**Hand-over note: works fire brigade, chemical park**

The brigade looks after several hundred closed switchgear and battery cabinets. Water and powder ruin them, and carrying gas cylinders into a smoky aisle is slow. They want a small wheeled robot, driven by radio, that makes nitrogen-rich air from the room's own air and feeds it into a closed cabinet until the fire goes out. They would take five a year and repair them in their own workshop with ordinary keys.

What they need:
- A 0.2 m³ cabinet brought from normal air to 12.5% oxygen within half an hour. No cylinders.
- The cabinets have an open filling port of 25 mm, 200 to 400 mm above the floor.
- Height at most 450 mm, because of low cable trays. Width at most 650 mm.
- It must turn round in a 1.2 m aisle before the hose is plugged in.
- 50 kg at most, so that two people can lift it into a van.
- At least 0.25 m/s on painted concrete and rubber matting, and over 20 mm door sills.
- It must stay put on a 1 in 8 ramp with the power off, yet a person must be able to release it and push it away.
- 24 V, like their other equipment. One hour at 400 W between charges.
- Soot, wet floors and drips from above. No hosing down. Air up to 40 °C.
- Pressure, flow and the stop must be within reach of someone standing behind it.

Cost: they have budgeted for a works cost of about €18,000 each. At five a year there is hardly any money for tooling.

Our side: the usual special-vehicle workshop, with machining, sheet metal, welding, woodwork, laminating and painting. Outside suppliers do castings, printed parts, rubber, plastics, electronics and plating.

---

**How much gas, and from what**

If the product gas holds 5% oxygen, bringing a cabinet from 20.9 to 12.5% takes ln(15.9/7.5) = 0.75 of its volume. For 0.2 m³ that is 150 L, or 5 L/min over half an hour.

Pressure-swing beds would do it, but they need switching valves and a buffer tank. Hollow-fibre membranes separate continuously with nothing moving, so I take those. An oil-free twin-piston compressor of 250 W gives 33 L/min at 6 bar. Only 15% of that has to come out as product, which leaves the membranes room to reach the purity.

The air goes from the compressor through a finned cooler, water separator and fine filter to a valve block. From there it goes to four membrane modules, a manifold, a needle valve, an oxygen and flow sensor, and the hose. A spill valve holds 6 bar, the controller stops the compressor at 7, and a relief valve opens at 7.5.

**Turning in 1.2 m**

Steered front wheels on a 650 mm wheelbase, at 40° of lock, need a circle of 2 × 650/sin 40° = 2.0 m. That loses. Four driven wheels that steer by skidding turn about the middle. The tyres' corners lie 425 mm ahead and 295 mm aside, so the circle is 1.04 m.

Skidding costs torque. I reckon with 55 kg, a tenth more than it should weigh, so 135 N a wheel. At a friction of 1, each wheel needs 135 × 0.1 × 325/403 = 10.9 N m, and I allow 12 for the tyre's width. A 42 mm brushless gear motor of 156:1 gives 0.037 × 3.2 A × 156 × 0.72 = 13 N m rated and 20 at the drivers' 5 A limit. Its gearbox takes 15 and 22, the Oldham coupling behind it 16 and 32. At 185°/s on a 100 mm radius it runs 0.32 m/s. A 20 mm sill has a lever of 60 mm, so climbing it asks 135 × 0.06 = 8.1 N m.

The wheel's load must stay out of the gearbox. Each wheel has a C45 stub axle in two 6004 bearings, 21 mm apart. The tyre's middle hangs 31 mm outside the outer bearing, and a side force of 135 N acts at the floor: 135 × 0.031 + 135 × 0.1 = 17.7 N m. That is 23 MPa in the 20 mm axle, and 980 N on the outer bearing, which stands about 5 kN.

The rims are turned hollow behind their dish, with a 3 mm barrel and a 6 mm web, whose eight windows leave spokes 12 mm wide. A rim weighs 0.72 kg. Solid behind the dish it would weigh 2.24, and the robot would miss its 50 kg by more than 5. I take a spoke as a beam 49 mm long, fixed at both ends, 29 mm from the axis. The peak torque puts 20/(8 × 0.029) = 86 N across it: 86 × 24.5/142 = 15 MPa. The 17.7 N m put 2 × 17.7/(8 × 0.029) = 153 N on the worst one: 153 × 24.5/71 = 53 MPa. Together that is 68 MPa, where 6061-T6 yields at 240. The 53 reverse at each turn, for which it stands about 97. The barrel, taken as a ring under 135 N, sees 0.318 × 135 × 74.5/150 = 21 MPa. The drive housings are necked to 54 mm between their flanges, which saves 0.14 kg each; at 33 N m the neck sees 4 MPa.

Motor, coupling and axle form one cartridge that slides in from the side. Gearbox, motor and brake end 130 − 70 − 28 − 20 = 12 mm from the middle, so the left and right units just fit end to end.

Only the rear motors have brakes. Each holds 0.1 × 156 = 15.6 N m, where the ramp asks 3.4. A ball handle at the back releases each one. Pushed at 1 m/s, the motors would generate 10 × 156 × 0.037 = 58 V, so a chopper and a 5.6 ohm resistor load the drive rail from 31.5 V.

**Chassis**

A welded frame would need machining afterwards to line up the axles. I screw it together instead: a bent 4 mm tray in 5052, two sawn 15 × 25 rails in 6061, and two 80 mm square axle housings, each bored across for a pair of cartridges. With the whole 390 N body load at mid-span, the rails see 390 × 650/4 = 63 N m. That is 34 MPa at their M6 holes. Knees carry the housings' moment past the tray's bends into the rails.

Battery (4.5 kg, 198 mm ahead of the middle) and compressor (6 kg, 130 behind) nearly balance.

**Where the membranes go**

Beside the battery's top, the hood leaves less than 40 mm on each side, and a module is 54 across its caps. So they stand outside, two a side, leaning 39.5° up to a manifold over the hood. The elbows' crests reach 443 mm. The manifold's underside is at 401 and the hood below its middle at 337, so a hand still gets to the hood's lid.

Module tubes and caps are turned 6061, and the pipes 304, bent and welded or brazed. Such an arch never lands exactly: half a degree at the manifold moves a pipe's foot 288 × tan 0.5° = 2.5 mm. Each foot therefore slides 3 mm either way in a rubber bush. If the elbow's bend is half a degree out the same way too, the foot lands (288 + 308) × tan 0.5° = 5.2 mm off, which is more than it can slide; so before release it needs 6 mm of slide, or a jig that holds the bends closer. How far it really lands off, the first arch must show. The air arrives by a flexible 8 mm tube, so no seal depends on where the foot lands.

**Body without moulds**

A laminated body needs moulds that five a year can't repay, and sheet metal won't follow the double curves. I print it in PA12 with 4 mm walls, in three sections that are dowelled, bonded and painted as one. Two round side covers, the cheeks, come off. Flat trim, guards and lids are laser-cut. The tyre is the exception: a 112 mm wide lugged tread needs a compression mould, not priced yet.

The hose holds whatever curve it is bent to, and turns in its coupling on the nose. With its S bend the tip can stand anywhere from about 110 to 490 mm high. The tip is 14 mm across and enters a 25 mm port freely.

**Power and wiring**

The lithium iron phosphate battery holds 25.6 V × 20 Ah = 512 Wh. A 40 A fuse feeds a closed distribution block with a blade fuse for each branch. The main switch on the rear panel is also the stop, a latching mushroom button of 40 mm: pushed in, it drops the contactor, closes the brakes and opens the dump valve; turned, it comes out again. Its head stands 8 mm out past the toggles beside it, so that a shoe can push it, where a toggle would need a hand. Heavy cables run mainly on the right half of the tray, signals down the middle, and the front motors' leads run outside the rails. No cable crosses a turning joint.

**Building and opening it**

Tray, rails, housings, electrics and air plant go together in the open. The finished shell is lowered over them and held by eight M5 screws from below. Then come the cartridges, the cross bar through the sill, the arch on top of it, the cooler and wheels, and last the battery, the cheeks, the hood's lid with its cover strip, and the hose.

For service, two screws free a cheek, which lifts 6 mm off its hooks. The right one opens the way to filters, branch fuses and compressor, the left one to the cooler. The battery comes out downwards: its lid hangs on loosened screws in keyholes until it is slid off. That means trestles, which I accept. They must have saddles that keep the axle housings from sliding off, and a shelf that can be lowered with the battery on it, since it must come down 185 mm to get free. Their height, and a footing that can't tip, still have to be worked out; until then the battery can't be changed safely.

**Check against the brief**

The model that follows doesn't yet have the trestles, nor the longer slide or closer jig for the arch's feet; these hold up its release.

- Cabinet to 12.5% in half an hour: to be tested. The compressor gives 33 L/min where 5 must come out; the purity at that flow is assumed, and needs the membrane maker's curves.
- Port of 25 mm at 200 to 400 mm: met, the 14 mm tip reaches 110 to 490.
- Height 450: to be tested. It comes to 443. Half a degree at each elbow's bend, at its weld and at the lower bend, all the same way, lifts the crests (190 + 190 + 107) × tan 0.5° = 4.2 mm, so the 7 mm left should do; with the manifold 8 mm higher there would be only 1. I measure the scatter on the first arch. The hose must be off or turned down, since turned up its tip stands at 490. Width 650: met at 590.
- Aisle of 1.2 m: met at 1.04 m with the hose off.
- Mass 50 kg: to be tested. Wheels 9.3, body 38.8 and hose 0.2 add up to 48.3 kg. Cables, tubes and paint aren't in that; with 1 kg for them it comes to 49.3. Since that sum is only about right, the first robot has to be weighed.
- Speed 0.25 m/s: met at 0.32.
- Sill of 20 mm: torque and the 37 mm under the axle barrels suffice; grip to be tested. There is no suspension, so a wheel can lift on uneven ground. Two may then carry 270 N each, so turning there must be tried too.
- Ramp: the brakes suffice, 15.6 N m each against 3.4. But only the rear tyres hold: 67 N on about 270 N asks a friction of 0.25, to be tested on wet paint; if they slip, the front motors need brakes too. Pushing: the handles free the brakes; the effort through the 156:1 gearing is to be tested.
- 24 V, one hour at 400 W: met, 512/400 = 1.3 h.
- Soot, wet floors and drips: to be tested. The vents and the hood's slots are open, and may need filter mats; the board must be varnished, which isn't in the model yet.
- Air at 40 °C: to be tested. If the motor drivers lose 3 W each rather than the 1.4 I reckon, they exceed their 125 °C limit at rated torque. I measure that on the first board; if so, they need a heat sink.
- Controls within reach from behind: missed for someone standing upright. They sit 195 to 250 mm above the floor, so one has to stoop. Only the stop can be pushed with a shoe; whether the printed panel takes the kick is to be tested. Will the brigade stoop for gauge and flow knob? If not, the radio's hand unit must show the pressure and set the flow, which takes a radio that also sends from the robot, and a motor-driven valve.
- Radio: the receiver is in the model; range among steel cabinets and a stop when the signal fails are still to be worked out.
- Ordinary keys: met for the screws, with hexagon keys of 2 to 6 mm; the round module caps need flats or a strap wrench, the circlips pliers.
- Cost of €18,000: not costed; parts, mould and hours must be priced before release. The printed body, stock sections, laser-cut sheet and bought gear motors serve it.

Smaller weak spots: the pod and cheek screws bear on PA12, which creeps, and need metal sleeves. Some plates are located by their screws alone; which of them need dowels is to be worked out. The 5 V converter has no ceramic capacitor beside its input, and must get one.

design.py (build123d, millimetres) builds the pieces and their assembly, and ends with product, the parts list, where each made piece names the folder of its shop programs. Part 1 of 4:

FILE: design.py
"""A four-wheeled fire-fighting robot that makes nitrogen-rich air. x right, y forward, z up."""

import functools
import math
from collections import namedtuple

from build123d import *


# ---------------------------------------------------------------- stance
AXLE_Y, AXLE_Z, TYRE_X = 325, 100, 239
SIDES = (-1, 1)
CORNERS = [(-1, 1), (1, 1), (-1, -1), (1, -1)]  # (side, end): front left, front right, rear left, rear right

# ---------------------------------------------------------------- skin; outlines are rows (u, v, corner radius), a negative radius is hollow
WALL = 4
BELLY_Z = 80
SILL_X, SILL_NOSE = 150, (99, 400)
SILL_SIDE = [(385, 43, 58), (385, 154, 58), (-40, 255, 100), (-208, 255, 60), (-383, 139, 45), (-383, 43, 50), (-290, 43, 40),
             (-208, BELLY_Z, -60), (111, BELLY_Z, -100), (255, 43, 100)]
SILL_PLAN = [SILL_NOSE, (SILL_X, 0, 300), (SILL_X, -170, 200), (100, -400)]
SILL_EDGE = 9
BARREL_Z, BARREL_X, BARREL_R, MOUTH_D = 105, 169, 68, 104
BARREL = [(74, 0), (74, 54), (104, BARREL_R, 40), (BARREL_X, BARREL_R, 12), (BARREL_X, 0)]
HOOD_CHIN, HOOD_BROW, HOOD_ROOT, BROW_R, HOOD_EDGE = (364, 130), (344, 300), (-80, 366), 58, 44
HOOD_SIDE = [HOOD_CHIN, (*HOOD_BROW, BROW_R), HOOD_ROOT, (HOOD_ROOT[0], HOOD_CHIN[1])]
HOOD_FLANK = [(82, 330, 165), (99, 100, 222), (74, 297, 265)]
DECK_Z, CROWN_R, DECK_EDGE, TAIL_Y = 393, 620, 11, -379
PANEL_TOP, PANEL_FOOT = (-311, 309), (-343, 140)
DECK_SIDE = [(-20, 370), (-125, DECK_Z, 300), (TAIL_Y, DECK_Z, 19), (TAIL_Y, 346, 18), (*PANEL_TOP, -16), PANEL_FOOT, (-20, 140)]
DECK_PLAN = [(0, -47, 900), (260, -65), (260, -200), (116, -206, -18), (88, -400)]
SHOULDER_FLANK = [(215, 0, 283), (215, -100, 283), (187, 0, 362)]
SHOULDER_Z, SHOULDER_Y, SHOULDER_CORNER = 270, -235, 16
DRUM_Y, DRUM_Z, CHEEK_X = -130, 213, 229
DRUM = [(CHEEK_X, 0), (CHEEK_X, 84, 8), (186, 112, -10), (181, 121, 5)]
HOOD_BLEND, SHOULDER_BLEND, TAIL_BLEND, BARREL_BLEND, DRUM_BLEND = 12, 14, 12, 11, 9

# ---------------------------------------------------------------- shell
NOSE_SEAM, TAIL_SEAM = 56, -254  # three printed sections, bonded, filled and painted as one
CHEEK_SEAM, CHEEK_DROP = 183, 6  # a cheek drops on to two hooks and is screwed from below: left for the cooler, right for filter, fuses, compressor and board
CHEEK_LAND = 1  # a cheek's rim ends square, where its skin would run out to a feather edge
HOOK_Y, HOOK_Z, HOOK_W, HOOK_H, HOOK_TOE = 48, 326, 14, 8, 6
HOOK_ROOM = 1  # all round a hook in its window, so that the tabs alone seat the cheek
TAB_Y, TAB_Z, TAB_W, TAB_H, TAB_L, TAB_ROOT, TAB_SCREW, TAB_GRIP = 40, 126, 18, 12, 18, (10, 5), 10, 8
PRINT_PLAY, GLUE_PLAY = 0.6, 0.2
FLANGE_T, CHEEK_OPENING = 8, 192  # flanges at the seams
COMPRESSOR_LIFT, PASS_PLAY = 19, 3  # lifted off its studs, the compressor passes notches in the cheek's flange
NOSE_OPENING = [(128, 60), (128, 216, 6), (86, 222), (80, 300, 20), (50, 328, 20)]
TAIL_OPENING = [(116, 40), (116, 205, 10), (95, 220), (95, 400)]
DOWEL_D, DOWEL_L, DOWEL_Z, NOSE_DOWEL_X, TAIL_DOWEL_X = 4, 12, 150, 135, 123
NOTCH_X, NOTCH_Z = 85, 90
HATCH_X, HATCH_Y = 118, (-185, 90)  # the chassis passes up through this
LEAD_WAY_X, LEAD_WAY_Y = 93, (-225, 256)  # and the leads outside its rails through this
FEED_WINDOW = (44, 32)  # under each pod, for its two feed tubes
MOUNTS = [(side * 125.5, y) for side in SIDES for y in (-175, -90, 0, 78)]
BOSS_D, BOSS_H, INSERT_L = 13, 14, 8
VENT_D, GRILLE_D, GRILLE_T, CELL_PITCH, CELL_WEB = 135, 146, 3, 18.2, 2.8
COLLAR_X, VENT_COLLAR, GUARD_D, GUARD_T, GUARD_RADII, GUARD_SLOT, GUARD_WEB, GUARD_SPOKES = 213, 154, 162, 2, (28.5, 37, 45.5, 54), 6, 2.5, 8
FAN_S, FAN_T, FAN_PITCH, FAN_X, FAN_BORE, FAN_HUB, FAN_BLADES = 120, 25, 105, COLLAR_X - GUARD_T, 115.6, 42, 7  # standard 120 fan
STRIP_W, STRIP_T, STRIP_SINK, STRIP_DOWN, STRIP_BACK, STRIP_LEDGE = 72, 3, 0.8, 52, 279, 8
BEVEL_DEEP, BEVEL_SLOPE, FLARE = 2.8, 1.5, 1.5  # round the strip; round the controls and the pipe entries
SCOOP_R = 12  # takes a fingertip under the strip's front end
HOOD_WINDOW = (12, 225)  # along the top, from the end of the brow; over main fuse, contactor and battery terminals
HOOD_LID, HOOD_LID_Y, GUTTER_L = (STRIP_W, 229, 2), sum(HOOD_WINDOW) / 2, 30  # under the strip; its pocket runs out over the brow and drains there
HOOD_OPENING = (STRIP_W - 2 * STRIP_LEDGE, HOOD_WINDOW[1] - HOOD_WINDOW[0], 12)
HOOD_SCREWS, HOOD_INSERT_L, HOOD_BOSS_D = [(side * 32, y) for side in SIDES for y in (-95, -30, 30, 95)], 6, 9
TAPE, TAPE_X, TAPE_Y, STRIP_HOLE = (7.5, 200, 1), 18, 120, 28  # the strip is lifted from its magnetic tape, and drawn off over the nose socket
LEDGE_DEEP = STRIP_SINK + 2 * STRIP_T + 2 * TAPE[2]
SLOT_W, SLOT_LEAN, SLOTS = 8, 48, [(0, 130), (140, 268)]
MESH_W, MESH_L, MESH_T, MESH_SEAT = 16, 276, 0.6, 38.5
COUPLING_DOWN, COUPLING_D = 18, 16
SCREEN_Y, SCREEN_Z, SCREEN, RECESS = -288, 376, (124, 94), (131, 101)
DISPLAY, DISPLAY_SCREWS = (144, 106, 14), [(side * 83, y) for side in SIDES for y in (20, -14)]  # 5.7 inch module
FRAME_T, FRAME_EDGE, FOAM_T, FOAM_SET = 2, 10, 2, 1.4
HOOD_LID_DEEP = STRIP_SINK + STRIP_T + 2 * TAPE[2]
HOOD_SEAT_DEEP = HOOD_LID_DEEP + HOOD_LID[2] + FOAM_SET
SCUPPER, OUTFALL, SCUPPER_D, SCUPPER_L = (-82, -325), (-104, -236), 6, 12  # a tube drains the display's well through the belly
CONTROL_Z, KNOB_X, GAUGE_X, SWITCH_PITCH, SWITCH_DOWN = 250, -51, 49, 66.5, 56
KNOB_CUP, KNOB_SINK, GAUGE_D, BEZEL_D, SPOT_FACE, SWITCH_D = 50, 7, 60, 65, 2, 12
CHARGE_Y, CHARGE_Z, CHARGE_L = -283, 278, 18  # charging socket in the tail's right flank
POD_X, POD_L, POD_H, POD_WALL, POD_EDGE, POD_BLEND = 195, 178, 65, 3.5, 8, 7
RING_D, RING_BORE, RING_T = 36, 24.2, 4

# ---------------------------------------------------------------- wheels
RIM_D, RIM_W, RIM_HOLLOW, HUB_FROM, HUB_TO = 152, 106, 144, 42, 60
COVER_D, COVER_BORE, COVER_T = 147, 54, 1.5  # the wheel's inner face is a sheet, bonded in a rebate
TYRE_SECTION = [(RIM_W / 2, RIM_D / 2 + 0.05), (RIM_W / 2, 85.5, 7), (0, 96.5, 150)]
LUG_LINE, LUGS, LUG_W, LUG_EDGE, LUG_PHASE = [(12, 13), (47, -12)], 12, (10, 11), 2.5, 2
LUG_DRAFT, LUG_AT = 15, 96  # the rib has its width at this radius
LUG_RIB = [(-5, 80), (-5, 98.4, 4), (22, 101, 60), (40, 93, 4), (40, 80)]  # along the rib, height over the axle
LUG_END = [(41, 77), (41, 93.6, 3), (56, 90.5, 6), (56, 77)]
PETALS = 8
PETAL, COVER_PETAL = (40, 40, 15, 4.5), (48, 36, 17, 5.6)  # radius of the middle, length, width, radius of the tips
RIM_DISH = [(RIM_D / 2, RIM_W, 2), (57, RIM_W, 24), (20, 66, -10), (14, HUB_TO)]
RIM_BACK = [(22, HUB_FROM, 1), (22, 59, -3), (60, 100, -18), (73, 100, -3), (73, 6)]  # hollow behind the dish: leaves a web of 6 and a barrel of 3
AXLE_D, KEY_W, KEY_L, KEY_DEEP, KEY_HUB = 20, 6, 14, 3.5, 2.8  # DIN 6885 key
WASHER_D, WASHER_T, HUB_SCREW = 24, 5, 8

# ---------------------------------------------------------------- drive cartridges; stations are distances from the middle plane
BLOCK_X, BLOCK_S, BLOCK_BORE, PILOT_D, PILOT_L, LEAD_SLOT = 83, 80, 46, 50, 6, (14, 20)
BRAKE_SLOT, BRAKE_SLOT_R = (30, 35), 8  # wide and deep, from the underside to the end face: the brakes' handles swing in it, and water drains
FLANGE_D, FLANGE_L, HOUSING_D, HOUSING_BORE, FLANGE_PCD = 100, 10, 70, 44, 86
HOUSING_NECK = (54, 126)  # diameter, and the station where it ends, short of the carrier's screws
MOTOR_AT, MOTOR_WALL, CARRIER_AT, CARRIER_END = 130, 5, 143, 225
GEAR_D, GEAR_L, CAN_D, CAN_L, BRAKE_D, BRAKE_L, PLUG, PLUG_R = 42, 70, 43, 28, 35, 20, 12, 26
RELEASE_D, RELEASE_T, RELEASE_W, RELEASE_R, RELEASE_REST, RELEASE_SWING = 16, 8, 9, 21, 65, 40  # at rest it points back, this far from plumb
HANDLE_D, HANDLE_L, HANDLE_BALL, HANDLE_THREAD, HANDLE_NOTCH_Z = 7, 41, 12, 9, 87
MOTOR_BOSS, MOTOR_PCD, MOTOR_TAP, SHAFT_D, SHAFT_L = 28, 35, 10, 12, 25  # face of a 42 mm planetary gearbox, four M4
CARRIER_D, CARRIER_FLANGE, CARRIER_BORE, CARRIER_PCD, SPIGOT_L = 50, 12, 37, 60, 3
MOUTH_SEAL = (MOUTH_D + 0.6, CARRIER_D - 1, 3)
BEARING_D, BEARING_W, INNER_RING, BEARING_AT = 42, 12, 27, (181, 202)  # 6004
COLLAR_AT, COLLAR_D, SEAL_W = BEARING_AT[1] + BEARING_W, 25, 7
SPACER_PLAY = 0.1  # the outer spacer is this much shorter than the inner one, so that the balls are never clamped
SHAFT_CLIP, BORE_CLIP = (19, 1.3, 1.2), (44.5, 1.85, 1.75)  # groove diameter, groove width, ring thickness: DIN 471 and DIN 472
OLDHAM_D, HUB_AT, HUB_L, DISC_L, TONGUE, HUB_SET_L = 34, 140, 13, 8, (8, 3.4), 8
JOURNAL_D, JOURNAL_AT, JOURNAL_L, JOURNAL_KEY_L = 14, 161, 15, 12
SHAFT_KEY, JOURNAL_KEY = (4, 2.5, 1.8), (5, 3, 2.3)  # DIN 6885: width, depth in the shaft, depth in the hub
RIM_AT = TYRE_X - RIM_W / 2
SEAT_AT, AXLE_END = RIM_AT + HUB_FROM, RIM_AT + HUB_TO - 0.5
KEY_AT, DISC_AT = (SEAT_AT + AXLE_END) / 2, HUB_AT + HUB_L
HUB_END = DISC_AT + DISC_L + HUB_L
PLUG_AT = MOTOR_AT - GEAR_L - PLUG / 2
PILOT_PLAY, BEARING_GRIP = 0.04, 0.01

# ---------------------------------------------------------------- chassis
TRAY_T, TRAY_R, TRAY_Y, TRAY_LIP, WING_X, WING_Y = 4, 5, AXLE_Y - BLOCK_S / 2, 138, 134, (-190, 95)
EDGE_BREAK = 0.4  # chamfer on the edges that a hand meets under the belly: round the axle housings' long faces, and the tray's underside
LIP_SCREWS = [(side * 45, z) for side in SIDES for z in (100, 128)]
RAIL_X, RAIL_W, RAIL_H, RAIL_L, RAIL_SCREWS = 73.5, 15, 25, 550, (-246, -130, -42, 68)
RAIL_Z, TRAY_GAP = BELLY_Z + RAIL_H, 2
KNEE_S, KNEE_T, KNEE_UP, KNEE_OUT, KNEE_Y = 30, 6, 14, 21, TRAY_Y - TRAY_T
BAR_Y, BAR_W, BAR_T, BAR_L, BAR_SCREWS = 108, 50, 8, 376, (-13, 13)
PLATE_T, PLATE_Z, PLATE_SCREWS = 4, (62, 112), [(side * 30, 100) for side in SIDES]
LOOP_D, LOOP_X, LOOP_Z, LOOP_R, LOOP_KNEE, LOOP_TOP, LOOP_WASHER, LOOP_TAP = 10, 55, 78, 10, 394, (410, 105), 1.6, 10
SHEET_T, SHEET_R, BRACKET_X, FOOT_L, FOOT_SCREW = 3, 3, RAIL_X + RAIL_W / 2, 30, 18
BULKHEAD_Y, BULKHEAD_TOP, BOARD_PANEL_Y, BOARD_PANEL_TOP = -15, 287, -250, 238
BATTERY, BATTERY_Y, BATTERY_Z, POST_X, POST_Y, POST_H = (120, 128, 175), 198, BELLY_Z - TRAY_T, 20, 46, 10
LID_L, LID_SCREWS, LID_SLIDE, KEYHOLE_D = 134, (140, 244), 15, 11
STRAP_Y, STRAP_W, STRAP_X, STRAP_SCREWS, PAD, PAD_SET = 180, 76, 62.5, (-24, 24), (100, 40, 9), 6.5
LINER_L, LINER_T, LINER_HOLE = 114, 2, 9
STRAP_Z = BATTERY_Z + BATTERY[2] + PAD_SET + LINER_T + SHEET_T

# ---------------------------------------------------------------- membrane arch
LEAN, MODULE_FOOT, PIPE_Z, MODULE_PITCH, STAGGER = 39.5, (228, 214.5), 130.5, 111, 55
TUBE_D, TUBE_WALL, TUBE_L, TUBE_THREAD, FINE_PITCH = 50, 4, 207, 15, 1.5
CAP_D, CAP_L, CAP_FLOOR, PORT_D, PORT_L, PLENUM_D = 54, 30, 16, 20, 10, 30
GASKET, GASKET_SET, GASKET_SEAT = (48.2, 36, 2), 1.6, (48.4, 1.5)  # its recess in the cap: diameter, depth
DEFLECTOR_D, DEFLECTOR_T, DEFLECTOR_HOLES = 35, 1, (8, 5, 23)
BUNDLE_D, RESIN_D, RESIN_L, SEAT_D, WASTE_D, WASTE_AT = 36, 41.8, 30, 42.5, 4, 50
CORE_D, CORE_WALL, CORE_COVER = 10, 1, 6  # the cartridge's core tube, and the resin that closes it at the inlet
SEAT_MOUTH, WAIST = (43.7, 2), (44, 4)  # diameter, length of the ramp; between the seats the bore is wider than the free O-ring
HEAD_RING, HEAD_GROOVE = (38, 2.5), (38.5, 8, 3.3)  # O-ring: bore, cord; its groove: diameter, start, width
TUBE_AT = CAP_FLOOR + GASKET_SET
MODULE_L = TUBE_L + 2 * TUBE_AT
HEX_AF, HEX_H, NIPPLE_BORE, NIPPLE_SPIGOT, RELIEF = 26, 8, 14, 10, (17.7, 3)
SWIVEL_BORE, SWIVEL_END, SWIVEL_COLLAR, SWIVEL_FLOAT, SWIVEL_PLAY = 8, 12.5, 1.5, 0.2, 0.06
SWIVEL_RING, SWIVEL_GROOVE = (11, 1.5), (11.6, -4, 2.1)
SNAP_AT, SNAP_WIRE, SNAP_GAP, SNAP_GROOVE = 10.3, 1, 3, (13, 0.6)  # DIN 7993 A14; its groove: diameter, radius
PIPE_D, PIPE_WALL, BEND_R, ELBOW_R, ELBOW_ENTRY, ELBOW_END, BRANCH_D = 25, 2, 38, 32, 25, 10, 18
MANIFOLD_D, MANIFOLD_WALL, MANIFOLD_Z, MANIFOLD_Y, MANIFOLD_L, PLUG_L, PLUG_IN, PLUG_ROUND = 34, 2, 418, 107, 274, 5, 5, 4.5
OUTLET_Y, OUTLET_D, OUTLET_Z, OUTLET_L = -15, 15, 390, 15
FEED, FEED_X, FEED_EYE = (20, 152, 35), 190, (10, 37)  # its ends are thinner: thickness, from how far out
FEED_SCREW_X, FEED_SCREWS, POD_SCREWS = -11, (0, 14), (12, 30)
BUSH_D, BUSH_L, EYE_D, PIPE_FLOAT = 31, 8, 28, 3  # a pipe slides this far either way in its rubber bush, and tilts in it
ANCHOR_L, ANCHOR_NOSE, ANCHOR_CLIP, CLIP_LAND = 15, 6, (23.9, 1.3, 1.2), 1.7  # DIN 471: groove diameter, groove width, ring thickness

# ---------------------------------------------------------------- air plant
G14, G18 = (13.16, 1.337), (9.73, 0.907)  # threads: diameter, pitch
STUD_L, FITTING_H, ELBOW_H, ELBOW_REACH, AIR_TUBE = {G14: 7, G18: 6}, 21, {G14: 15.5, G18: 15}, 23.5, 8
TWIN_PITCH = 16
BUFFER_D, BUFFER_H, BUFFER_Y, BUFFER_STUD, FOOT_T = 20, 20, 64, 18, 5
CRANK_H, CRANK_D, STATOR_D, HEAD_X, HEAD_S, HEAD_H, PORT_Y, PORT_H, CHECK_H = 65, 110, 100, 74, 72, 171, 20, 150, 26
UNIT_S, UNIT_H, UNIT_X, UNIT_Y, UNIT_Z, UNIT_SCREW_X = 40, 44, 34, 30, 270, 32
BOWL_D, BOWL_DROPS, DRAIN_L, DRAIN_AT, GROMMET_D = 36, (92, 80), 12, (UNIT_X - UNIT_S / 2, BULKHEAD_Y - UNIT_Y), 8
COOLER, COOLER_X, TANK_H, COOLER_CELLS, COOLER_EAR_Y, COOLER_EAR_T, COOLER_LUG = (120, 110, 27), -180, 12, (11, 12), 72, 3, (14, 46, 18)
HOT_TUBE_Z = 355
VALVES, VALVES_Y, VALVE_SCREW_Y, GALLERY_Y = (2 * BRACKET_X, 40, 30), 36, 12, -5
VALVE_PORTS = {"inlet": 56, "dump": 22, "spill": -12, "pressure": -46}
NEEDLE, NEEDLE_PORT, STEM_D, FLAT, GAUGE_L, SENSOR = (38, 26, 24), 10, 6, 1, 34, (28, 44, 32)
KNOB_D, KNOB_H, SKIRT_D, LOBES, SWITCH, LEVER_L, BOOT_D = 40, 26, 47, 6, (30, 17, 20), 24, 24
STOP_D, STOP_H, STOP_L, STOP_STEM = 40, 32, 28, 10  # its head stands out past the toggles, for a shoe
SOCKET_H, SOCKET_SHANK, SOCKET_DEEP, FERRULE_AT = 10, 16, 4, 33
HOSE_D, HOSE_BORE, HOSE_R, HOSE_IN, HOSE_SWING = 12, 8, 100, 30, 38
HOSE_BENDS = [(0, FERRULE_AT), (0, 95), (190, 275), (190, 438)]  # aside, ahead of the nose; bent by hand, 600 from the nose to the tip
NOZZLE_L, NOZZLE_D, NOZZLE_SLANT, TIP_IN, TIP_NECK, TIP_D, TIP_L = 88, (32, 21), 25, 12, 15, 14, 32
HEX_EDGE, TIP_HEXES, PLUG_HEXES = 1.2, [(19, 2, 11), (16, 13, 19)], [(16, 11, 17), (19, 19, 28)]  # across flats, from, to
NOZZLE_REAR, NOZZLE_EDGE = -10, 2.5
NOZZLE_SOCKET, TIP_THREAD, TIP_RELIEF, FERRULE = 15.5, (12, 1), (10.4, 2), (15, 4, 34)  # the ferrule: diameter, from, to

# ---------------------------------------------------------------- electrics
BOARD, BOARD_Z, STANDOFF_L, HEADER_H = (140, 90, 1.6), 185, 10, 7
BOARD_HOLES = [(u * 65, v * 40) for u in SIDES for v in SIDES]
PEG_D, PEG_U, PEG_V = 3, 10.87, -3.18  # pegs of the supply's header, Molex Mega-Fit 2 x 3
PLUGS = {"rear right drive": (-46, 38), "radio": (-25, 39), "display": (-10, 39), "switches": (7, 39), "room oxygen": (24, 39), "rear left drive": (46, 38),
         "supply": (-47.5, -35.5), "contactor": (-30, -39), "relay": (-21, -39), "thermistor": (-11, -39), "dump valve": (0, -39), "pressure": (13, -39), "gas": (29, -39),
         "braking resistor": (44, -39), "front right drive": (-63, -13), "front left drive": (63, -13), "right fan": (-62, 12), "left fan": (62, 12)}  # on the parts side, whose u runs to the left
ON_TRAY = {"bus": (105, -124), "relay": (44, -185), "room": (-105, -130), "radio": (-105, -50)}
ON_STRAP = {"fuse": -19, "gas": -45, "contactor": 11}  # fuse and contactor lie under the hood's window
EAR_T, EAR_Y, STUD_Y, STUD_X = 4, 29, 14, 9
BUS_W, BUS_L, BUS_EAR_Y, WAY_X, WAY_PITCH, WAY_DEEP, BLADE = 24, 96, 54, -6, 9.5, 8, (11, 4, 8)  # mini blade fuses
WAYS = ["battery return", "compressor return", "board return", "charge return", "charge", "logic", "live feed", "wheels", "compressor", "drive feed"]  # from the rear
BRANCH_FUSES = {"charge": 10, "logic": 3, "wheels": 25, "compressor": 15}  # amperes
RESISTOR, RESISTOR_AT, RESISTOR_EAR = (28, 70, 16), (-14, -250), 42
LUG_Z, BOOT_WALL, BOOT_SPOUT, BOOT_GRIP, POST_RISE, POST_RUN = 4, 1.5, 14, 0.4, 41, 28
LANE_X, LANE_W, LANE_CLAMPS, LEAD_Z, LEAD_CLIPS, CLIP_RISE = -11.5, 44, (-190, -75, 50), 92, (-140, -40, 60), 4
BUS_H, RELAY_H, FUSE_H, CONTACTOR_H, MODULE_H = 14, 20, 16, 42, 24

AL, SHEET, STEEL = "aluminium 6061-T6", "aluminium 5052-H32", "stainless steel 304"
X, Y, Z = Vector(1, 0, 0), Vector(0, 1, 0), Vector(0, 0, 1)
UP = (Align.CENTER, Align.CENTER, Align.MIN)
CUT = Mode.SUBTRACT
COARSE = {3: 0.5, 4: 0.7, 5: 0.8, 6: 1, 8: 1.25, 10: 1.5}
CLEAR = {3: 3.4, 4: 4.5, 5: 5.5, 6: 6.6, 8: 9}
CAP_HEAD = {3: (5.5, 2.5), 4: (7, 3), 5: (8.5, 4), 6: (10, 5), 8: (13, 6)}  # ISO 4762: head diameter, key
CLINCH_HOLE, STANDOFF_D = 5.4, 4.2


# ================================================================ sketches and features
def inset(points, w):
    """The corners of a polygon that is moved inward by w."""
    turn = 1 if sum(a[0] * b[1] - b[0] * a[1] for a, b in zip(points, points[1:] + points[:1])) > 0 else -1
    corners = []
    for a, b, c in zip(points[-1:] + points[:-1], points, points[1:] + points[:1]):
        m, n = (Vector(p[1] - q[1], q[0] - p[0]).normalized() * turn for p, q in ((a, b), (b, c)))
        v = Vector(b) + (m + n) * (w / (1 + m.dot(n)))
        corners.append((v.X, v.Y))
    return corners


def outline(rows, w=0):
    """A face through rows (u, v, radius), moved inward by w."""
    corners = inset([r[:2] for r in rows], w) if w else [r[:2] for r in rows]
    face = Face(Wire.make_polygon(corners))
    for corner, row in zip(corners, rows):
        if len(row) > 2 and (row[2] < 0 or row[2] > w):
            face = face.fillet_2d(abs(row[2] - w), [face.vertices().sort_by_distance((*corner, 0))[0]])
    return face if face.normal_at().Z > 0 else -face


def mirrored(rows):
    """The whole outline from its right half."""
    return rows + [(-r[0], *r[1:]) for r in rows[::-1] if r[0]]


def chamfered(rows):
    """The corners (radius, z) of a turned outline given as rows (diameter, z, chamfer)."""
    points, corners = [Vector(r[0] / 2, r[1]) for r in rows], []
    for k, (row, p) in enumerate(zip(rows, points)):
        cut = [p + (points[n % len(rows)] - p).normalized() * row[2] for n in (k - 1, k + 1)] if len(row) > 2 else [p]
        corners += [(q.X, q.Y) for q in cut]
    return corners


def turned(rows, mode=Mode.ADD):
    """Revolves rows (diameter, z, chamfer) about z."""
    revolve(Plane.XZ * outline(chamfered(rows)), Axis.Z, mode=mode)


def rod(d, low, high, mode=Mode.ADD):
    with Locations((0, 0, low)):
        Cylinder(d / 2, high - low, align=UP, mode=mode)


def slab(width, length, low, high, mode=Mode.ADD):
    with Locations((0, 0, low)):
        Box(width, length, high - low, align=UP, mode=mode)


def slab_at(x, y, *sizes):
    with Locations((x, y)):
        slab(*sizes)


def hexagon(across, low, high, mode=Mode.ADD):
    corners = [(across / math.sqrt(3) * math.cos(k * math.pi / 3), across / math.sqrt(3) * math.sin(k * math.pi / 3)) for k in range(6)]
    extrude(Plane.XY.offset(low) * outline(corners), high - low, mode=mode)


def hex_blanks(hexes, neck):
    """The turned rows of collars on a neck, from which hexagons (across flats, from, to) are cut; the corners are chamfered."""
    return [row for across, low, high in hexes for d in [round(across / math.cos(math.pi / 6) + 0.2, 1)] for row in ((neck, low), (d, low, HEX_EDGE), (d, high, HEX_EDGE), (neck, high))]


def flats(hexes):
    for across, low, high in hexes:
        with BuildSketch(Plane.XY.offset(low)) as waste:
            Circle(across)
            RegularPolygon(across / 2, 6, major_radius=False, mode=CUT)
        extrude(waste.sketch, high - low, mode=CUT)


def groove(inner, outer, low, width):
    revolve(Plane.XZ * outline([(inner / 2, low), (outer / 2, low), (outer / 2, low + width), (inner / 2, low + width)]), Axis.Z, mode=CUT)


def flare(d, face):
    """Chamfers the mouth of a hole whose face lies at this height."""
    with Locations((0, 0, face - FLARE)):
        Cone(d / 2, d / 2 + 2 * FLARE, 2 * FLARE, align=UP, mode=CUT)


def facing(at, way, x=None):
    """A place whose z points the given way."""
    return Plane(at, x_dir=x, z_dir=way).location


def circle_of(pcd, count=4, start=45):
    return [(pcd / 2 * math.cos(a), pcd / 2 * math.sin(a)) for a in (math.radians(start + 360 * k / count) for k in range(count))]


Drilling = namedtuple("Drilling", "at along d depth tap pitch thread sink", defaults=(0, 0, 0, 0))


def tapped(at, along, size, thread, depth=None):
    """A tapped hole; size is a metric coarse thread's diameter, or (diameter, pitch)."""
    d, pitch = size if isinstance(size, tuple) else (size, COARSE[size])
    return Drilling(at, along, round(d - pitch, 1), depth or thread + 4 * pitch, d, pitch, thread)


def drill(holes):
    """Cuts drilled holes, each with its point, its thread at the major diameter and its countersink."""
    for h in holes:
        mouth = [(h.tap, 0), (h.tap, h.thread), (h.d, h.thread)] if h.tap else [(h.sink, 0), (h.d, (h.sink - h.d) / 2)] if h.sink else [(h.d, 0)]
        rows = [(0, 0), *mouth, (h.d, h.depth), (0, h.depth + 0.3 * h.d)]
        revolve(facing(h.at, h.along) * (Plane.XZ * outline(chamfered(rows))), Axis(h.at, h.along), mode=CUT)


def bent_tube(points, radius, d, bore=0):
    """Round stock along straights that are joined by bends."""
    with BuildPart() as tube:
        with BuildLine():
            FilletPolyline(*points, radius=radius)
        with BuildSketch(Plane(points[0], z_dir=Vector(points[1]) - Vector(points[0]))):
            Circle(d / 2)
            if bore:
                Circle(bore / 2, mode=CUT)
        sweep()
    return tube.part


def folded(line, t, r):
    """The section of a sheet whose middle follows line, with inner bend radius r."""
    with BuildSketch() as cut:
        with BuildLine():
            FilletPolyline(*line, radius=r + t / 2)
        trace(line_width=t)
    return cut.sketch


def creases(part, hollow=False, where=lambda p: True):
    """The sharp edges of a solid, outer or hollow, whose middle lies where it is asked for."""
    owners, found = {}, []
    for face in part.faces():
        for edge in face.edges():
            owners.setdefault(edge, []).append(face)
    for edge, faces in owners.items():
        if len(faces) == 2 and where(p := edge @ 0.5):
            m, n = (face.normal_at(p) for face in faces)
            if m.get_angle(n) > 3 and (m.cross(n).dot(edge % 0.5) < 0) == hollow:
                found.append(edge)
    return found


def flanks(points, w):
    """The plane through three points of the right side and its mirror image, both moved inward by w."""
    a, b, c = map(Vector, points)
    n = (b - a).cross(c - a).normalized()
    n = n if n.X > 0 else -n
    a -= n * w
    return [Plane((s * a.X, a.Y, a.Z), z_dir=(s * n.X, n.Y, n.Z)) for s in (1, -1)]


# ================================================================ places on the skin
BROW = Vector(0, *HOOD_BROW)
DOWN_NOSE, UP_HOOD = ((Vector(0, *p) - BROW).normalized() for p in (HOOD_CHIN, HOOD_ROOT))
BROW_TURN = 180 - DOWN_NOSE.get_angle(UP_HOOD)
BROW_LEG = BROW_R * math.tan(math.radians(BROW_TURN / 2))
HOOD_FACE = Plane(BROW + DOWN_NOSE * BROW_LEG, X, X.cross(DOWN_NOSE))  # its y runs down the nose
HOOD_TOP = Plane(BROW + UP_HOOD * BROW_LEG, -X, UP_HOOD.cross(X))  # its y runs back along the top
NOSE = HOOD_FACE.location * Pos(0, COUPLING_DOWN, -STRIP_SINK)
UP_PANEL = (Vector(0, *PANEL_TOP) - Vector(0, *PANEL_FOOT)).normalized()
PANEL = facing(Vector(0, *PANEL_FOOT) + UP_PANEL * ((CONTROL_Z - PANEL_FOOT[1]) / UP_PANEL.Z), X.cross(UP_PANEL), X)
KNOB, GAUGE = PANEL * Pos(KNOB_X, 0, -KNOB_SINK), PANEL * Pos(GAUGE_X, 0, -SPOT_FACE)
SWITCHES = [PANEL * Pos(k * SWITCH_PITCH, -SWITCH_DOWN, -SPOT_FACE) for k in (-1, 0, 1)]
STOP, TOGGLES = SWITCHES[0], SWITCHES[1:]
VENTS = [facing((side * CHEEK_X, DRUM_Y, DRUM_Z), X * side, Y * side) for side in SIDES]
FAN_HOLES = [(u * FAN_PITCH / 2, v * FAN_PITCH / 2) for u in SIDES for v in SIDES]
DISPLAY_Z = SCREEN_Z - FOAM_SET - DISPLAY[2]
NOSE_DOWELS = [facing((side * NOSE_DOWEL_X, NOSE_SEAM, DOWEL_Z), Y) for side in SIDES]
TAIL_DOWELS = [facing((side * TAIL_DOWEL_X, TAIL_SEAM, DOWEL_Z), -Y) for side in SIDES]
SEAMS = [facing((side * CHEEK_SEAM, DRUM_Y, 0), Z, X * side) for side in SIDES]  # x points outward
HOOKS, TABS = ([seam * Pos(0, end * y, z) for seam in SEAMS for end in SIDES] for y, z in ((HOOK_Y, HOOK_Z), (TAB_Y, TAB_Z)))
HOOD_LID_PLACE = HOOD_TOP.location * Pos(0, HOOD_LID_Y)
SCOOP = HOOD_FACE.location * Pos(0, STRIP_DOWN, 1)
COOLER_BOSSES = [facing((COOLER_X + COOLER_EAR_T, DRUM_Y + end * COOLER_EAR_Y, DRUM_Z), -X, Y * end) for end in SIDES]
FLANK_FROM, FLANK_TO = (Vector(x, y, CHARGE_Z) for x, y, *_ in DECK_PLAN[-2:])
CHARGE = facing(FLANK_FROM + (FLANK_TO - FLANK_FROM) * ((CHARGE_Y - FLANK_FROM.Y) / (FLANK_TO.Y - FLANK_FROM.Y)), Z.cross(FLANK_TO - FLANK_FROM), Z)


def slot_place(side):
    """On the axis of the hood's round edge at the brow's end: x runs back along it, z out through the slots."""
    flank, top = flanks(HOOD_FLANK, HOOD_EDGE)[side < 0], HOOD_TOP.offset(-HOOD_EDGE)
    start = top.origin + X * ((flank.origin - top.origin).dot(flank.z_dir) / flank.z_dir.X)
    back = top.z_dir.cross(flank.z_dir).normalized() * -side
    return facing(start, top.z_dir.rotate(Axis((0, 0, 0), back), -side * SLOT_LEAN), back)


# ================================================================ skin: each body is moved inward by w to give the room
def spun(rows, y, z, w):
    """An outline (x, radius) turned about a transverse axis."""
    rows = [(r[0], r[1] or -w, *r[2:]) for r in rows]
    with BuildPart() as body:
        revolve(Plane((0, y, z), X, Y) * outline(rows, w), Axis((0, y, z), X))
    return body.part


def barrels(w):
    right = [spun(BARREL, end * AXLE_Y, BARREL_Z, w) for end in SIDES]
    return right + [barrel.mirror(Plane.YZ) for barrel in right]


def sill(w):
    with BuildPart() as body:
        extrude(Plane.YZ * outline(SILL_SIDE, w), 200, both=True)
        extrude(outline(mirrored(SILL_PLAN), w), 400, mode=Mode.INTERSECT)
        fillet(creases(body.part), SILL_EDGE - w)
    return body.part


def hood(w):
    with BuildPart() as body:
        extrude(Plane.YZ * outline(HOOD_SIDE, w), 150, both=True)
        for flank in flanks(HOOD_FLANK, w):
            split(bisect_by=flank, keep=Keep.BOTTOM)
        fillet(creases(body.part, where=lambda p: abs(p.X) > 1 and p.Z > 150 and p.Y > -70), HOOD_EDGE - w)
    return body.part


def deck(w):
    """Shoulders and tail under one crowned top."""
    crown = Axis((0, 0, DECK_Z - CROWN_R), Y)
    with BuildPart() as body:
        extrude(outline(mirrored(DECK_PLAN), w), 420)
        for flank in flanks(SHOULDER_FLANK, w):
            split(bisect_by=flank, keep=Keep.BOTTOM)
        fillet(creases(body.part, where=lambda p: abs(p.X) > 160 and 200 < p.Z < 410), SHOULDER_CORNER - w)
        revolve((Plane.YZ * outline(DECK_SIDE, w)).rotate(crown, -35), crown, 70, mode=Mode.INTERSECT)
        fillet(creases(body.part, where=lambda p: p.Z > 170), DECK_EDGE - w)
        slab(700, -2 * (SHOULDER_Y + 3 * w), 0, SHOULDER_Z + w, CUT)
    return body.part


def skin():
    with BuildPart() as body:
        add([sill(0), hood(0)])
        fillet(creases(body.part, True, lambda p: p.Y > -70), HOOD_BLEND)
        add(deck(0))
        fillet(creases(body.part, True, lambda p: p.Y > -70 and p.Z > SHOULDER_Z + 2), SHOULDER_BLEND)
        fillet(creases(body.part, True, lambda p: p.Y < -240 and p.Z < 250), TAIL_BLEND)
        add(barrels(0))
        fillet(creases(body.part, True, lambda p: abs(p.Y) > 240 and p.Z < 200), BARREL_BLEND)
        add(spun(mirrored(DRUM), DRUM_Y, DRUM_Z, 0))
        fillet(creases(body.part, True), DRUM_BLEND)
    return body.part


def hood_band(grow, top, bottom, slope=0):
    """The dark strip's shape over the brow, grown all round, between two depths under the hood's crown; its edge may slope outward."""
    edge = [(STRIP_W / 2 + grow + slope * (bottom - top), -top), (STRIP_W / 2 + grow, -bottom)]
    with BuildPart() as band:
        for plane, length in ((HOOD_TOP, STRIP_BACK), (HOOD_FACE, STRIP_DOWN)):
            across = Plane(plane.origin, plane.x_dir, -plane.y_dir)
            tip = across.offset(STRIP_W / 2 - length)
            extrude(across * outline(mirrored(edge)), length - STRIP_W / 2, dir=plane.y_dir)
            revolve(tip * outline([(0, -top), *edge, (0, -bottom)]), Axis(tip.origin, plane.z_dir), 180)
        revolve(across * outline(mirrored(edge)), Axis(HOOD_FACE.origin - HOOD_FACE.z_dir * BROW_R, X), BROW_TURN)
    return band.part


def cheek_flange(side):
    """Round inside, with notches for the compressor's heads and feet."""
    feet = RAIL_Z + BUFFER_H + COMPRESSOR_LIFT - DRUM_Z
    with BuildPart() as flange:
        with BuildSketch(Plane((side * CHEEK_SEAM, DRUM_Y, DRUM_Z), Y, X)):
            Rectangle(260, 400)
            Circle(CHEEK_OPENING / 2, mode=CUT)
            for width, height in ((HEAD_S, HEAD_H), (2 * BUFFER_Y + BUFFER_D, FOOT_T)):
                with Locations((0, feet + height / 2)):
                    RectangleRounded(width + 2 * PASS_PLAY, height + 2 * PASS_PLAY, PASS_PLAY, mode=CUT)
        extrude(amount=FLANGE_T, both=True)
    return flange.part


def seam_flange(plane, opening):
    with BuildPart() as flange:
        with BuildSketch(plane):
            Rectangle(900, 900)
            add(opening, mode=CUT)
        extrude(amount=FLANGE_T, both=True)
    return flange.part


def room():
    """What is hollow in the shell: flanges, pads and bosses are left standing in it"""
    with BuildPart() as hollow:
        add([sill(WALL), hood(WALL), deck(WALL), spun(mirrored(DRUM), DRUM_Y, DRUM_Z, WALL), *barrels(WALL)])
        add(seam_flange(Plane.XZ.offset(-NOSE_SEAM), outline(mirrored(NOSE_OPENING))), mode=CUT)
        add(seam_flange(Plane.XZ.offset(-TAIL_SEAM), outline(mirrored(TAIL_OPENING))), mode=CUT)
        add([cheek_flange(side) for side in SIDES], mode=CUT)
        with Locations(*TABS):
            slab_at(-TAB_L / 2, 0, TAB_L, TAB_W + 2, BELLY_Z - TAB_Z, 0, CUT)
        with Locations(*COOLER_BOSSES):
            slab_at((COOLER_LUG[1] - BOSS_D) / 2, 0, *COOLER_LUG[1:], -COOLER_LUG[0], 0, CUT)
        add(hood_band(STRIP_LEDGE, -2, LEDGE_DEEP), mode=CUT)
        with Locations(HOOD_LID_PLACE):
            slab_at(0, WALL - GUTTER_L / 2, STRIP_W + 2 * WALL + 1, HOOD_LID[1] + GUTTER_L + 2 * WALL, -HOOD_SEAT_DEEP - WALL, 0, CUT)
            with Locations(*HOOD_SCREWS):
                rod(HOOD_BOSS_D, -HOOD_SEAT_DEEP - HOOD_INSERT_L - 2, 0, CUT)
        with Locations(SCUPPER):
            slab_at(1, 0, SCUPPER_D + 8, SCUPPER_D + 6, SCREEN_Z - SCUPPER_L, DECK_Z, CUT)
        with Locations(OUTFALL):
            rod(SCUPPER_D + 6, 0, BELLY_Z + WALL, CUT)
        with Locations(SCOOP):
            Sphere(SCOOP_R + WALL, mode=CUT)
        with Locations(*[slot_place(side) * Pos(SLOTS[-1][1] / 2, 0) for side in SIDES]):
            slab(MESH_L + 6, MESH_W + 6, MESH_SEAT, HOOD_EDGE, CUT)
        with Locations((0, SCREEN_Y)):
            slab(DISPLAY[0] + 8, DISPLAY[1] + 8, SCREEN_Z - 3, DECK_Z, CUT)
            with Locations(*DISPLAY_SCREWS):
                rod(BOSS_D, DISPLAY_Z, DECK_Z, CUT)
        with Locations(KNOB):
            rod(KNOB_CUP + 2 * WALL, -WALL, KNOB_SINK, CUT)
        with Locations(GAUGE):
            rod(BEZEL_D + 2 * WALL, -WALL, SPOT_FACE, CUT)
        with Locations(*SWITCHES):
            rod(BOOT_D + 3 * WALL, -WALL, SPOT_FACE, CUT)
        with Locations(*VENTS):
            rod(VENT_COLLAR, COLLAR_X - CHEEK_X, 0, CUT)
            with Locations(*FAN_HOLES):
                rod(BOSS_D - 2, COLLAR_X - CHEEK_X, 0, CUT)
        with Locations(*MOUNTS):
            rod(BOSS_D, BELLY_Z, BELLY_Z + BOSS_H, CUT)
    return hollow.part


@functools.cache
def shell():
    with BuildPart() as body:
        add(skin())
        add(room(), mode=CUT)
        # belly, and the mouths of the axle barrels
        extrude(Plane.XZ * outline(mirrored([(NOTCH_X, 0), (NOTCH_X, NOTCH_Z, 5)])), 400, both=True, mode=CUT)
        extrude(outline(mirrored([(HATCH_X, y, 6) for y in HATCH_Y])), BELLY_Z + BOSS_H + 1, mode=CUT)
        extrude(outline(mirrored([(LEAD_WAY_X, y, 4) for y in LEAD_WAY_Y])), NOTCH_Z, mode=CUT)
        with Locations(*[facing((side * BARREL_X, end * AXLE_Y, AXLE_Z), X * side, Z) for side, end in CORNERS]):
            rod(MOUTH_D, -3 * WALL, 1, CUT)
        with Locations(*MOUNTS):
            rod(6, BELLY_Z, BELLY_Z + INSERT_L + 3, CUT)  # M5 inserts
        # cross bar and feed tubes, under the pods
        with Locations((0, BAR_Y)):
            slab(2 * POD_X, BAR_W + 1, RAIL_Z - 0.5, RAIL_Z + BAR_T + 0.5, CUT)
        for side in SIDES:
            with BuildSketch(Plane.YZ), Locations((BAR_Y + side * STAGGER / 2, PIPE_Z + WALL)):
                RectangleRounded(*FEED_WINDOW, 8)
            extrude(amount=side * POD_X, mode=CUT)
        # windows for the cheeks' hooks, seats and screw wells for their tabs, and the cooler's M4 inserts
        with Locations(*HOOKS):
            slab_at(-FLANGE_T, 0, 2 * FLANGE_T, HOOK_W + 2 * HOOK_ROOM, -HOOK_ROOM, HOOK_H + CHEEK_DROP + HOOK_ROOM, CUT)
        with Locations(*TABS):
            slab_at(-TAB_L / 2, 0, TAB_L, TAB_W + PRINT_PLAY, 0, TAB_H, CUT)
            with Locations((-TAB_SCREW, 0)):
                rod(CLEAR[6], -TAB_GRIP, 0, CUT)
                rod(11, BELLY_Z - TAB_Z, -TAB_GRIP, CUT)
        with Locations(*COOLER_BOSSES):
            rod(5, -INSERT_L - 2, 0, CUT)
        # vents
        with Locations(*VENTS):
            rod(VENT_D + 1, COLLAR_X - CHEEK_X - 1, 1, CUT)
            rod(GRILLE_D + 1, -GRILLE_T, 1, CUT)
            with Locations(*FAN_HOLES):
                rod(5, COLLAR_X - CHEEK_X, COLLAR_X - CHEEK_X + INSERT_L + 2, CUT)  # M4 inserts
        # hood: rebate and window under the strip, slots, coupling and outlet tube
        add(hood_band(0.5, -2, STRIP_SINK + STRIP_T), mode=CUT)
        add(hood_band(0.5, -2, BEVEL_DEEP, BEVEL_SLOPE), mode=CUT)
        with Locations(SCOOP):
            Sphere(SCOOP_R, mode=CUT)
        with Locations(HOOD_LID_PLACE):
            slab_at(0, (0.5 - GUTTER_L) / 2, STRIP_W + 1, HOOD_LID[1] + GUTTER_L + 0.5, -HOOD_SEAT_DEEP, -STRIP_T, CUT)
            with Locations(*HOOD_SCREWS):
                rod(4, -HOOD_SEAT_DEEP - HOOD_INSERT_L, -STRIP_T, CUT)  # M3 inserts
        with BuildSketch(HOOD_TOP):
            with Locations((0, HOOD_LID_Y)):
                RectangleRounded(*HOOD_OPENING)
        extrude(amount=-HOOD_SEAT_DEEP - 3 * WALL, mode=CUT)
        for side in SIDES:
            with BuildSketch(Plane(slot_place(side)).offset(MESH_SEAT - 1)):
                for start, end in SLOTS:
                    with Locations(((start + end) / 2, 0)):
                        SlotOverall(end - start, SLOT_W)
            extrude(amount=3 * WALL, mode=CUT)
            with Locations(slot_place(side) * Pos(SLOTS[-1][1] / 2, 0)):
                slab(MESH_L + 1, MESH_W + 1, MESH_SEAT - 30, MESH_SEAT, CUT)
        with Locations(NOSE):
            rod(COUPLING_D + PRINT_PLAY, -3 * WALL, 1, CUT)
        with Locations((0, OUTLET_Y)):
            rod(10, DECK_Z - 60, DECK_Z, CUT)
        # display
        with BuildSketch(Plane.XY.offset(SCREEN_Z + 2)):
            with Locations((0, SCREEN_Y)):
                RectangleRounded(*RECESS, 6)
        extrude(amount=DECK_Z - SCREEN_Z, taper=-12, mode=CUT)
        with Locations((0, SCREEN_Y)):
            slab(*SCREEN, SCREEN_Z - 1, DECK_Z, CUT)
            slab(DISPLAY[0] + 1, DISPLAY[1] + 1, DISPLAY_Z, SCREEN_Z, CUT)
            with Locations(*DISPLAY_SCREWS):
                rod(5, DISPLAY_Z, DISPLAY_Z + INSERT_L + 3, CUT)  # M4 inserts
        with Locations(SCUPPER):
            rod(SCUPPER_D + GLUE_PLAY, SCREEN_Z - SCUPPER_L, SCREEN_Z + SCUPPER_D, CUT)
            slab_at(9, 0, 18, SCUPPER_D - 1, SCREEN_Z + 2, SCREEN_Z + SCUPPER_D, CUT)
        with Locations(OUTFALL):
            rod(SCUPPER_D + GLUE_PLAY, 0, BELLY_Z + WALL, CUT)
        # rear panel
        with Locations(KNOB):
            rod(KNOB_CUP, 0, KNOB_SINK + 1, CUT)
            flare(KNOB_CUP, KNOB_SINK)
            rod(COUPLING_D + PRINT_PLAY, -2 * WALL, 1, CUT)
        with Locations(GAUGE):
            rod(BEZEL_D + PRINT_PLAY, 0, SPOT_FACE + 1, CUT)
            flare(BEZEL_D + PRINT_PLAY, SPOT_FACE)
            rod(GAUGE_D + PRINT_PLAY, -2 * WALL, 1, CUT)
        with Locations(*SWITCHES):
            rod(BOOT_D + 1, 0, SPOT_FACE + 1, CUT)
            flare(BOOT_D + 1, SPOT_FACE)
            rod(SWITCH_D + PRINT_PLAY, -2 * WALL, 1, CUT)
        with Locations(CHARGE, STOP):
            rod(COUPLING_D + PRINT_PLAY, -2 * WALL, 1, CUT)
        with Locations(*NOSE_DOWELS, *TAIL_DOWELS):
            rod(DOWEL_D + GLUE_PLAY, -DOWEL_L / 2 - 0.5, 0, CUT)
            rod(DOWEL_D + PRINT_PLAY, 0, DOWEL_L / 2 + 0.5, CUT)
    return body.part


def shell_section(xs, ys):
    with BuildPart() as part:
        add(shell())
        with Locations((sum(xs) / 2, sum(ys) / 2)):
            slab(xs[1] - xs[0], ys[1] - ys[0], 0, DECK_Z + 10, Mode.INTERSECT)
    return part.part


def make_nose_shell():
    return shell_section((-CHEEK_SEAM, CHEEK_SEAM), (NOSE_SEAM, 420))


def make_drum_shell():
    return shell_section((-CHEEK_SEAM, CHEEK_SEAM), (TAIL_SEAM, NOSE_SEAM))

def make_tail_shell():
    return shell_section((-CHEEK_SEAM, CHEEK_SEAM), (-420, TAIL_SEAM))


def cheek(side):
    """Two hooks pass through the drum's flange at the top; two tabs lie on it below, and take the screws"""
    inner, (root, down) = -FLANGE_T - PRINT_PLAY / 2, TAB_ROOT
    hook = [(2, 0), (inner, 0), (inner, -HOOK_ROOM), (inner - 1, -HOOK_TOE), (inner - HOOK_H, -HOOK_TOE, 1), (inner - HOOK_H, HOOK_H, 3), (2, HOOK_H)]
    tab = [(0, 0), (-TAB_L, 0, 1), (-TAB_L, TAB_H, 1), (root, TAB_H, 3), (root, -down), (0, -down)]
    with BuildPart() as part:
        add(shell_section(sorted((side * (CHEEK_SEAM + CHEEK_LAND), side * (CHEEK_X + 1))), (TAIL_SEAM, NOSE_SEAM)))
        extrude(part.faces().sort_by(Axis((0, 0, 0), X * side))[0], CHEEK_LAND, dir=-X * side)
        for places, rows, width in ((HOOKS, hook, HOOK_W), (TABS, tab, TAB_W)):
            for place in places[side + 1:side + 3]:
                extrude(place * (Plane.XZ * outline(rows)), width / 2, both=True)
        with Locations(*TABS[side + 1:side + 3]), Locations((-TAB_SCREW, 0)):
            rod(6, 0, INSERT_L + 2, CUT)  # M5 inserts
    return part.part


def make_left_cheek():
    return cheek(-1)


def make_right_cheek():
    return cheek(1)


# ================================================================ trim
def grille_sketch():
    """Flat-topped cells in columns, cut off at the vent's rim; slivers stay closed."""
    step = CELL_PITCH * math.sqrt(3) / 2
    with BuildSketch() as cells:
        with Locations(*[(i * step, (j + (i + 1) % 2 / 2) * CELL_PITCH) for i in range(-4, 5) for j in range(-5, 5)]):
            RegularPolygon((CELL_PITCH - CELL_WEB) / 2, 6, major_radius=False)
        Circle(VENT_D / 2, mode=Mode.INTERSECT)
    with BuildSketch() as flat:
        Circle(GRILLE_D / 2)
        add([cell for cell in cells.faces() if cell.area > 20], mode=CUT)
    return flat.sketch


def make_grille():
    with BuildPart() as grille:
        extrude(grille_sketch(), GRILLE_T)
    return grille.part


def fan_guard_sketch():
    """Keeps fingers from the blades, and closes the vent round the fan"""
    with BuildSketch() as flat:
        Circle(GUARD_D / 2)
        for r in GUARD_RADII:
            end = math.degrees((GUARD_SLOT + GUARD_WEB) / 2 / r)
            with PolarLocations(0, GUARD_SPOKES):
                SlotArc(Edge.make_circle(r, start_angle=end, end_angle=360 / GUARD_SPOKES - end), GUARD_SLOT, mode=CUT)
        with Locations(*FAN_HOLES):
            Circle(CLEAR[4] / 2, mode=CUT)
    return flat.sketch


def make_fan_guard():
    with BuildPart() as guard:
        extrude(fan_guard_sketch(), GUARD_T)
    return guard.part


def make_hood_strip():
    with BuildPart() as strip:
        add(hood_band(0, STRIP_SINK, STRIP_SINK + STRIP_T))
        with Locations(NOSE):
            rod(STRIP_HOLE, -2 * STRIP_T, 1, CUT)
    return strip.part


def hood_lid_sketch(hole=CLEAR[3], window=False):
    with BuildSketch() as flat:
        RectangleRounded(*HOOD_LID[:2], 3)
        with Locations(*HOOD_SCREWS):
            Circle(hole / 2, mode=CUT)
        if window:
            RectangleRounded(*HOOD_OPENING, mode=CUT)
    return flat.sketch


def make_hood_lid():
    """Shuts the window against water and fingers, and carries the strip's tapes"""
    with BuildPart() as lid:
        extrude(hood_lid_sketch(), HOOD_LID[2])
    return lid.part


def hood_gasket_sketch():
    return hood_lid_sketch(4, True)


def make_hood_gasket():
    """Closed-cell foam; the inserts stand through it, and stop the lid at 30% squeeze"""
    with BuildPart() as gasket:
        extrude(hood_gasket_sketch(), FOAM_T)
    return gasket.part


def display_frame_sketch():
    """Clamps the display up against its window"""
    xs, ys = zip(*DISPLAY_SCREWS)
    with BuildSketch() as flat:
        with Locations((0, (min(ys) + max(ys)) / 2)):
            RectangleRounded(2 * (max(xs) + FRAME_EDGE), max(ys) - min(ys) + 2 * FRAME_EDGE, 5)
            RectangleRounded(DISPLAY[0] - 2 * FRAME_EDGE, max(ys) - min(ys) - 4, 5, mode=CUT)
        with Locations(*DISPLAY_SCREWS):
            Circle(CLEAR[4] / 2, mode=CUT)
    return flat.sketch


def make_display_frame():
    with BuildPart() as frame:
        extrude(display_frame_sketch(), FRAME_T)
    return frame.part


def display_gasket_sketch():
    """Closed-cell foam, adhesive on both sides: cushions the glass, and keeps water out"""
    with BuildSketch() as flat:
        Rectangle(*DISPLAY[:2])
        Rectangle(SCREEN[0] + 1, SCREEN[1] + 1, mode=CUT)
    return flat.sketch


def make_display_gasket():
    with BuildPart() as gasket:
        extrude(display_gasket_sketch(), FOAM_T)
    return gasket.part


def pod(side):
    """Fairing over a feed block, in the block's frame; its mouth follows the tapering sill."""
    run = Vector(SILL_NOSE[0] - SILL_X, SILL_NOSE[1] * side).normalized()
    wall = Plane((SILL_X - FEED_X, -side * BAR_Y - STAGGER / 2, 0), run, run.cross(Z) * side).offset(PRINT_PLAY)
    face, floor = Plane.YZ.offset(POD_X - FEED_X), -POD_H / 2
    with BuildPart() as body:
        with BuildSketch(face):
            SlotOverall(POD_L, POD_H)
        extrude(amount=-90)
        fillet(body.edges().group_by(Axis.X)[-1], POD_EDGE)
        with Locations(wall):
            slab(4 * POD_L, 2 * POD_H, -80, 0.9)
        fillet(creases(body.part, True), POD_BLEND)
        with BuildSketch(face):
            SlotOverall(POD_L + 2 * POD_BLEND - 2, POD_H + 2 * POD_BLEND - 2)
        extrude(amount=-90, mode=Mode.INTERSECT)
        split(bisect_by=wall, keep=Keep.TOP)
        with BuildPart(mode=CUT) as hollow:
            with BuildSketch(face.offset(-POD_WALL)):
                SlotOverall(POD_L - 2 * POD_WALL, POD_H - 2 * POD_WALL)
            extrude(amount=-90)
            fillet(hollow.edges().group_by(Axis.X)[-1], POD_EDGE - POD_WALL)
            with Locations((-8, sum(POD_SCREWS) / 2)):
                slab(24, POD_SCREWS[1] - POD_SCREWS[0] + 14, floor, -FEED[2] / 2, CUT)  # seat for the block
        with Locations(*[facing((0, y, 0), X) for y in SOCKET_YS]):
            rod(RING_D + PRINT_PLAY, 0, POD_X - FEED_X, CUT)
            flare(RING_D + PRINT_PLAY, POD_X - FEED_X)
        with Locations((BAR_L / 2 - FEED_X - 44, -STAGGER / 2)):
            slab(90, BAR_W + 2, -POD_H, -FEED[2] / 2, CUT)  # drops over the cross bar
        with Locations(*[(FEED_SCREW_X, y) for y in POD_SCREWS]):
            rod(CLEAR[4], floor, 0, CUT)
            rod(8, floor - 1, -FEED[2] / 2 - POD_GRIP, CUT)
    return body.part


def make_right_pod():
    return pod(1)


def make_left_pod():
    return pod(-1)


def ring_sketch(outer, inner):
    with BuildSketch() as flat:
        Circle(outer / 2)
        Circle(inner / 2, mode=CUT)
    return flat.sketch


def make_pipe_bush():
    """Grips a pipe in the feed block's eye, and gives to the errors of its bends and welds"""
    with BuildPart() as bush:
        extrude(ring_sketch(BUSH_D, RING_BORE), BUSH_L)
    return bush.part


def make_pipe_ring():
    with BuildPart() as ring:
        extrude(ring_sketch(RING_D, RING_BORE), RING_T)
    return ring.part


# ================================================================ wheels
def lug(side):
    """A slanted rib on the tread, and its end that runs straight over the shoulder."""
    inner, knee = (Vector(side * x, y, 0) for x, y in LUG_LINE)
    way, slope = (knee - inner).normalized(), math.tan(math.radians(LUG_DRAFT))
    section = mirrored([(LUG_W[0] / 2 + slope * (LUG_AT - z), z) for z in (70, 104)])
    with BuildPart() as bar:
        with BuildPart() as rib:
            extrude(Plane(inner, way, way.cross(Z)) * outline(LUG_RIB), 15, both=True)
            extrude(Plane(inner, Z.cross(way), way) * outline(section), 80, both=True, mode=Mode.INTERSECT)
            fillet(creases(rib.part, where=lambda p: p.Z > LUG_RIB[0][1] + 0.5), LUG_EDGE)
        with BuildPart() as end:
            extrude(Plane(Y * knee.Y, X * side, -Y * side) * outline(LUG_END), LUG_W[1] / 2, both=True)
            fillet(creases(end.part, where=lambda p: p.Z > LUG_END[0][1] + 0.5), LUG_EDGE)
    return bar.part


def make_tyre():
    """Its axis is x; the chevrons point forward on top."""
    chevron = [lug(side) for side in SIDES]
    with BuildPart() as tyre:
        revolve(outline(mirrored(TYRE_SECTION)), Axis.X)
        with Locations(*[Rot(360 * k / LUGS, 0, 0) for k in range(LUGS)]):
            add(chevron)
    return tyre.part


def rim_section():
    bore, hollow, outer = AXLE_D / 2, RIM_HOLLOW / 2, RIM_D / 2
    return outline([(bore, HUB_FROM + 0.5), (bore + 0.5, HUB_FROM), *RIM_BACK, (hollow, 5), (hollow, COVER_T), (COVER_D / 2, COVER_T), (COVER_D / 2, 0),
                    (outer - 1, 0), (outer, 1), *RIM_DISH, (bore + 0.5, HUB_TO), (bore, HUB_TO - 0.5)])


def petal_sketch(middle, length, width, tip):
    with BuildSketch() as petal:
        with BuildLine():
            for side in SIDES:
                ThreePointArc((middle - length / 2, 0), (middle, side * width / 2), (middle + length / 2, 0))
        make_face()
        fillet(petal.vertices(), tip)
    return petal.sketch


def rim_cover_sketch():
    petal = petal_sketch(*COVER_PETAL)
    with BuildSketch() as flat:
        Circle(COVER_D / 2 - 0.2)
        Circle(COVER_BORE / 2, mode=CUT)
        with PolarLocations(0, PETALS):
            add(petal, mode=CUT)
    return flat.sketch


def make_rim_cover():
    with BuildPart() as cover:
        extrude(rim_cover_sketch(), COVER_T)
    return cover.part


def make_rim():
    with BuildPart() as rim:
        revolve(Plane.XZ * rim_section(), Axis.Z)
        with BuildSketch(Plane.XY):
            with PolarLocations(0, PETALS):
                add(petal_sketch(*PETAL))
        extrude(amount=RIM_W, mode=CUT)
        slab_at((AXLE_D / 2 + KEY_HUB) / 2, 0, AXLE_D / 2 + KEY_HUB, KEY_W, 0, RIM_W, CUT)  # DIN 6885 keyway
    return rim.part


HUB_WASHER = [(HUB_SCREW + 0.5, 0), (WASHER_D, 0, 0.3), (WASHER_D, WASHER_T, 1.5), (HUB_SCREW + 0.5, WASHER_T)]


def make_hub_washer():
    with BuildPart() as washer:
        turned(HUB_WASHER)
    return washer.part


# ================================================================ drive cartridge: z is the station, x is up
MOTOR_FACE = MOTOR_AT + MOTOR_WALL
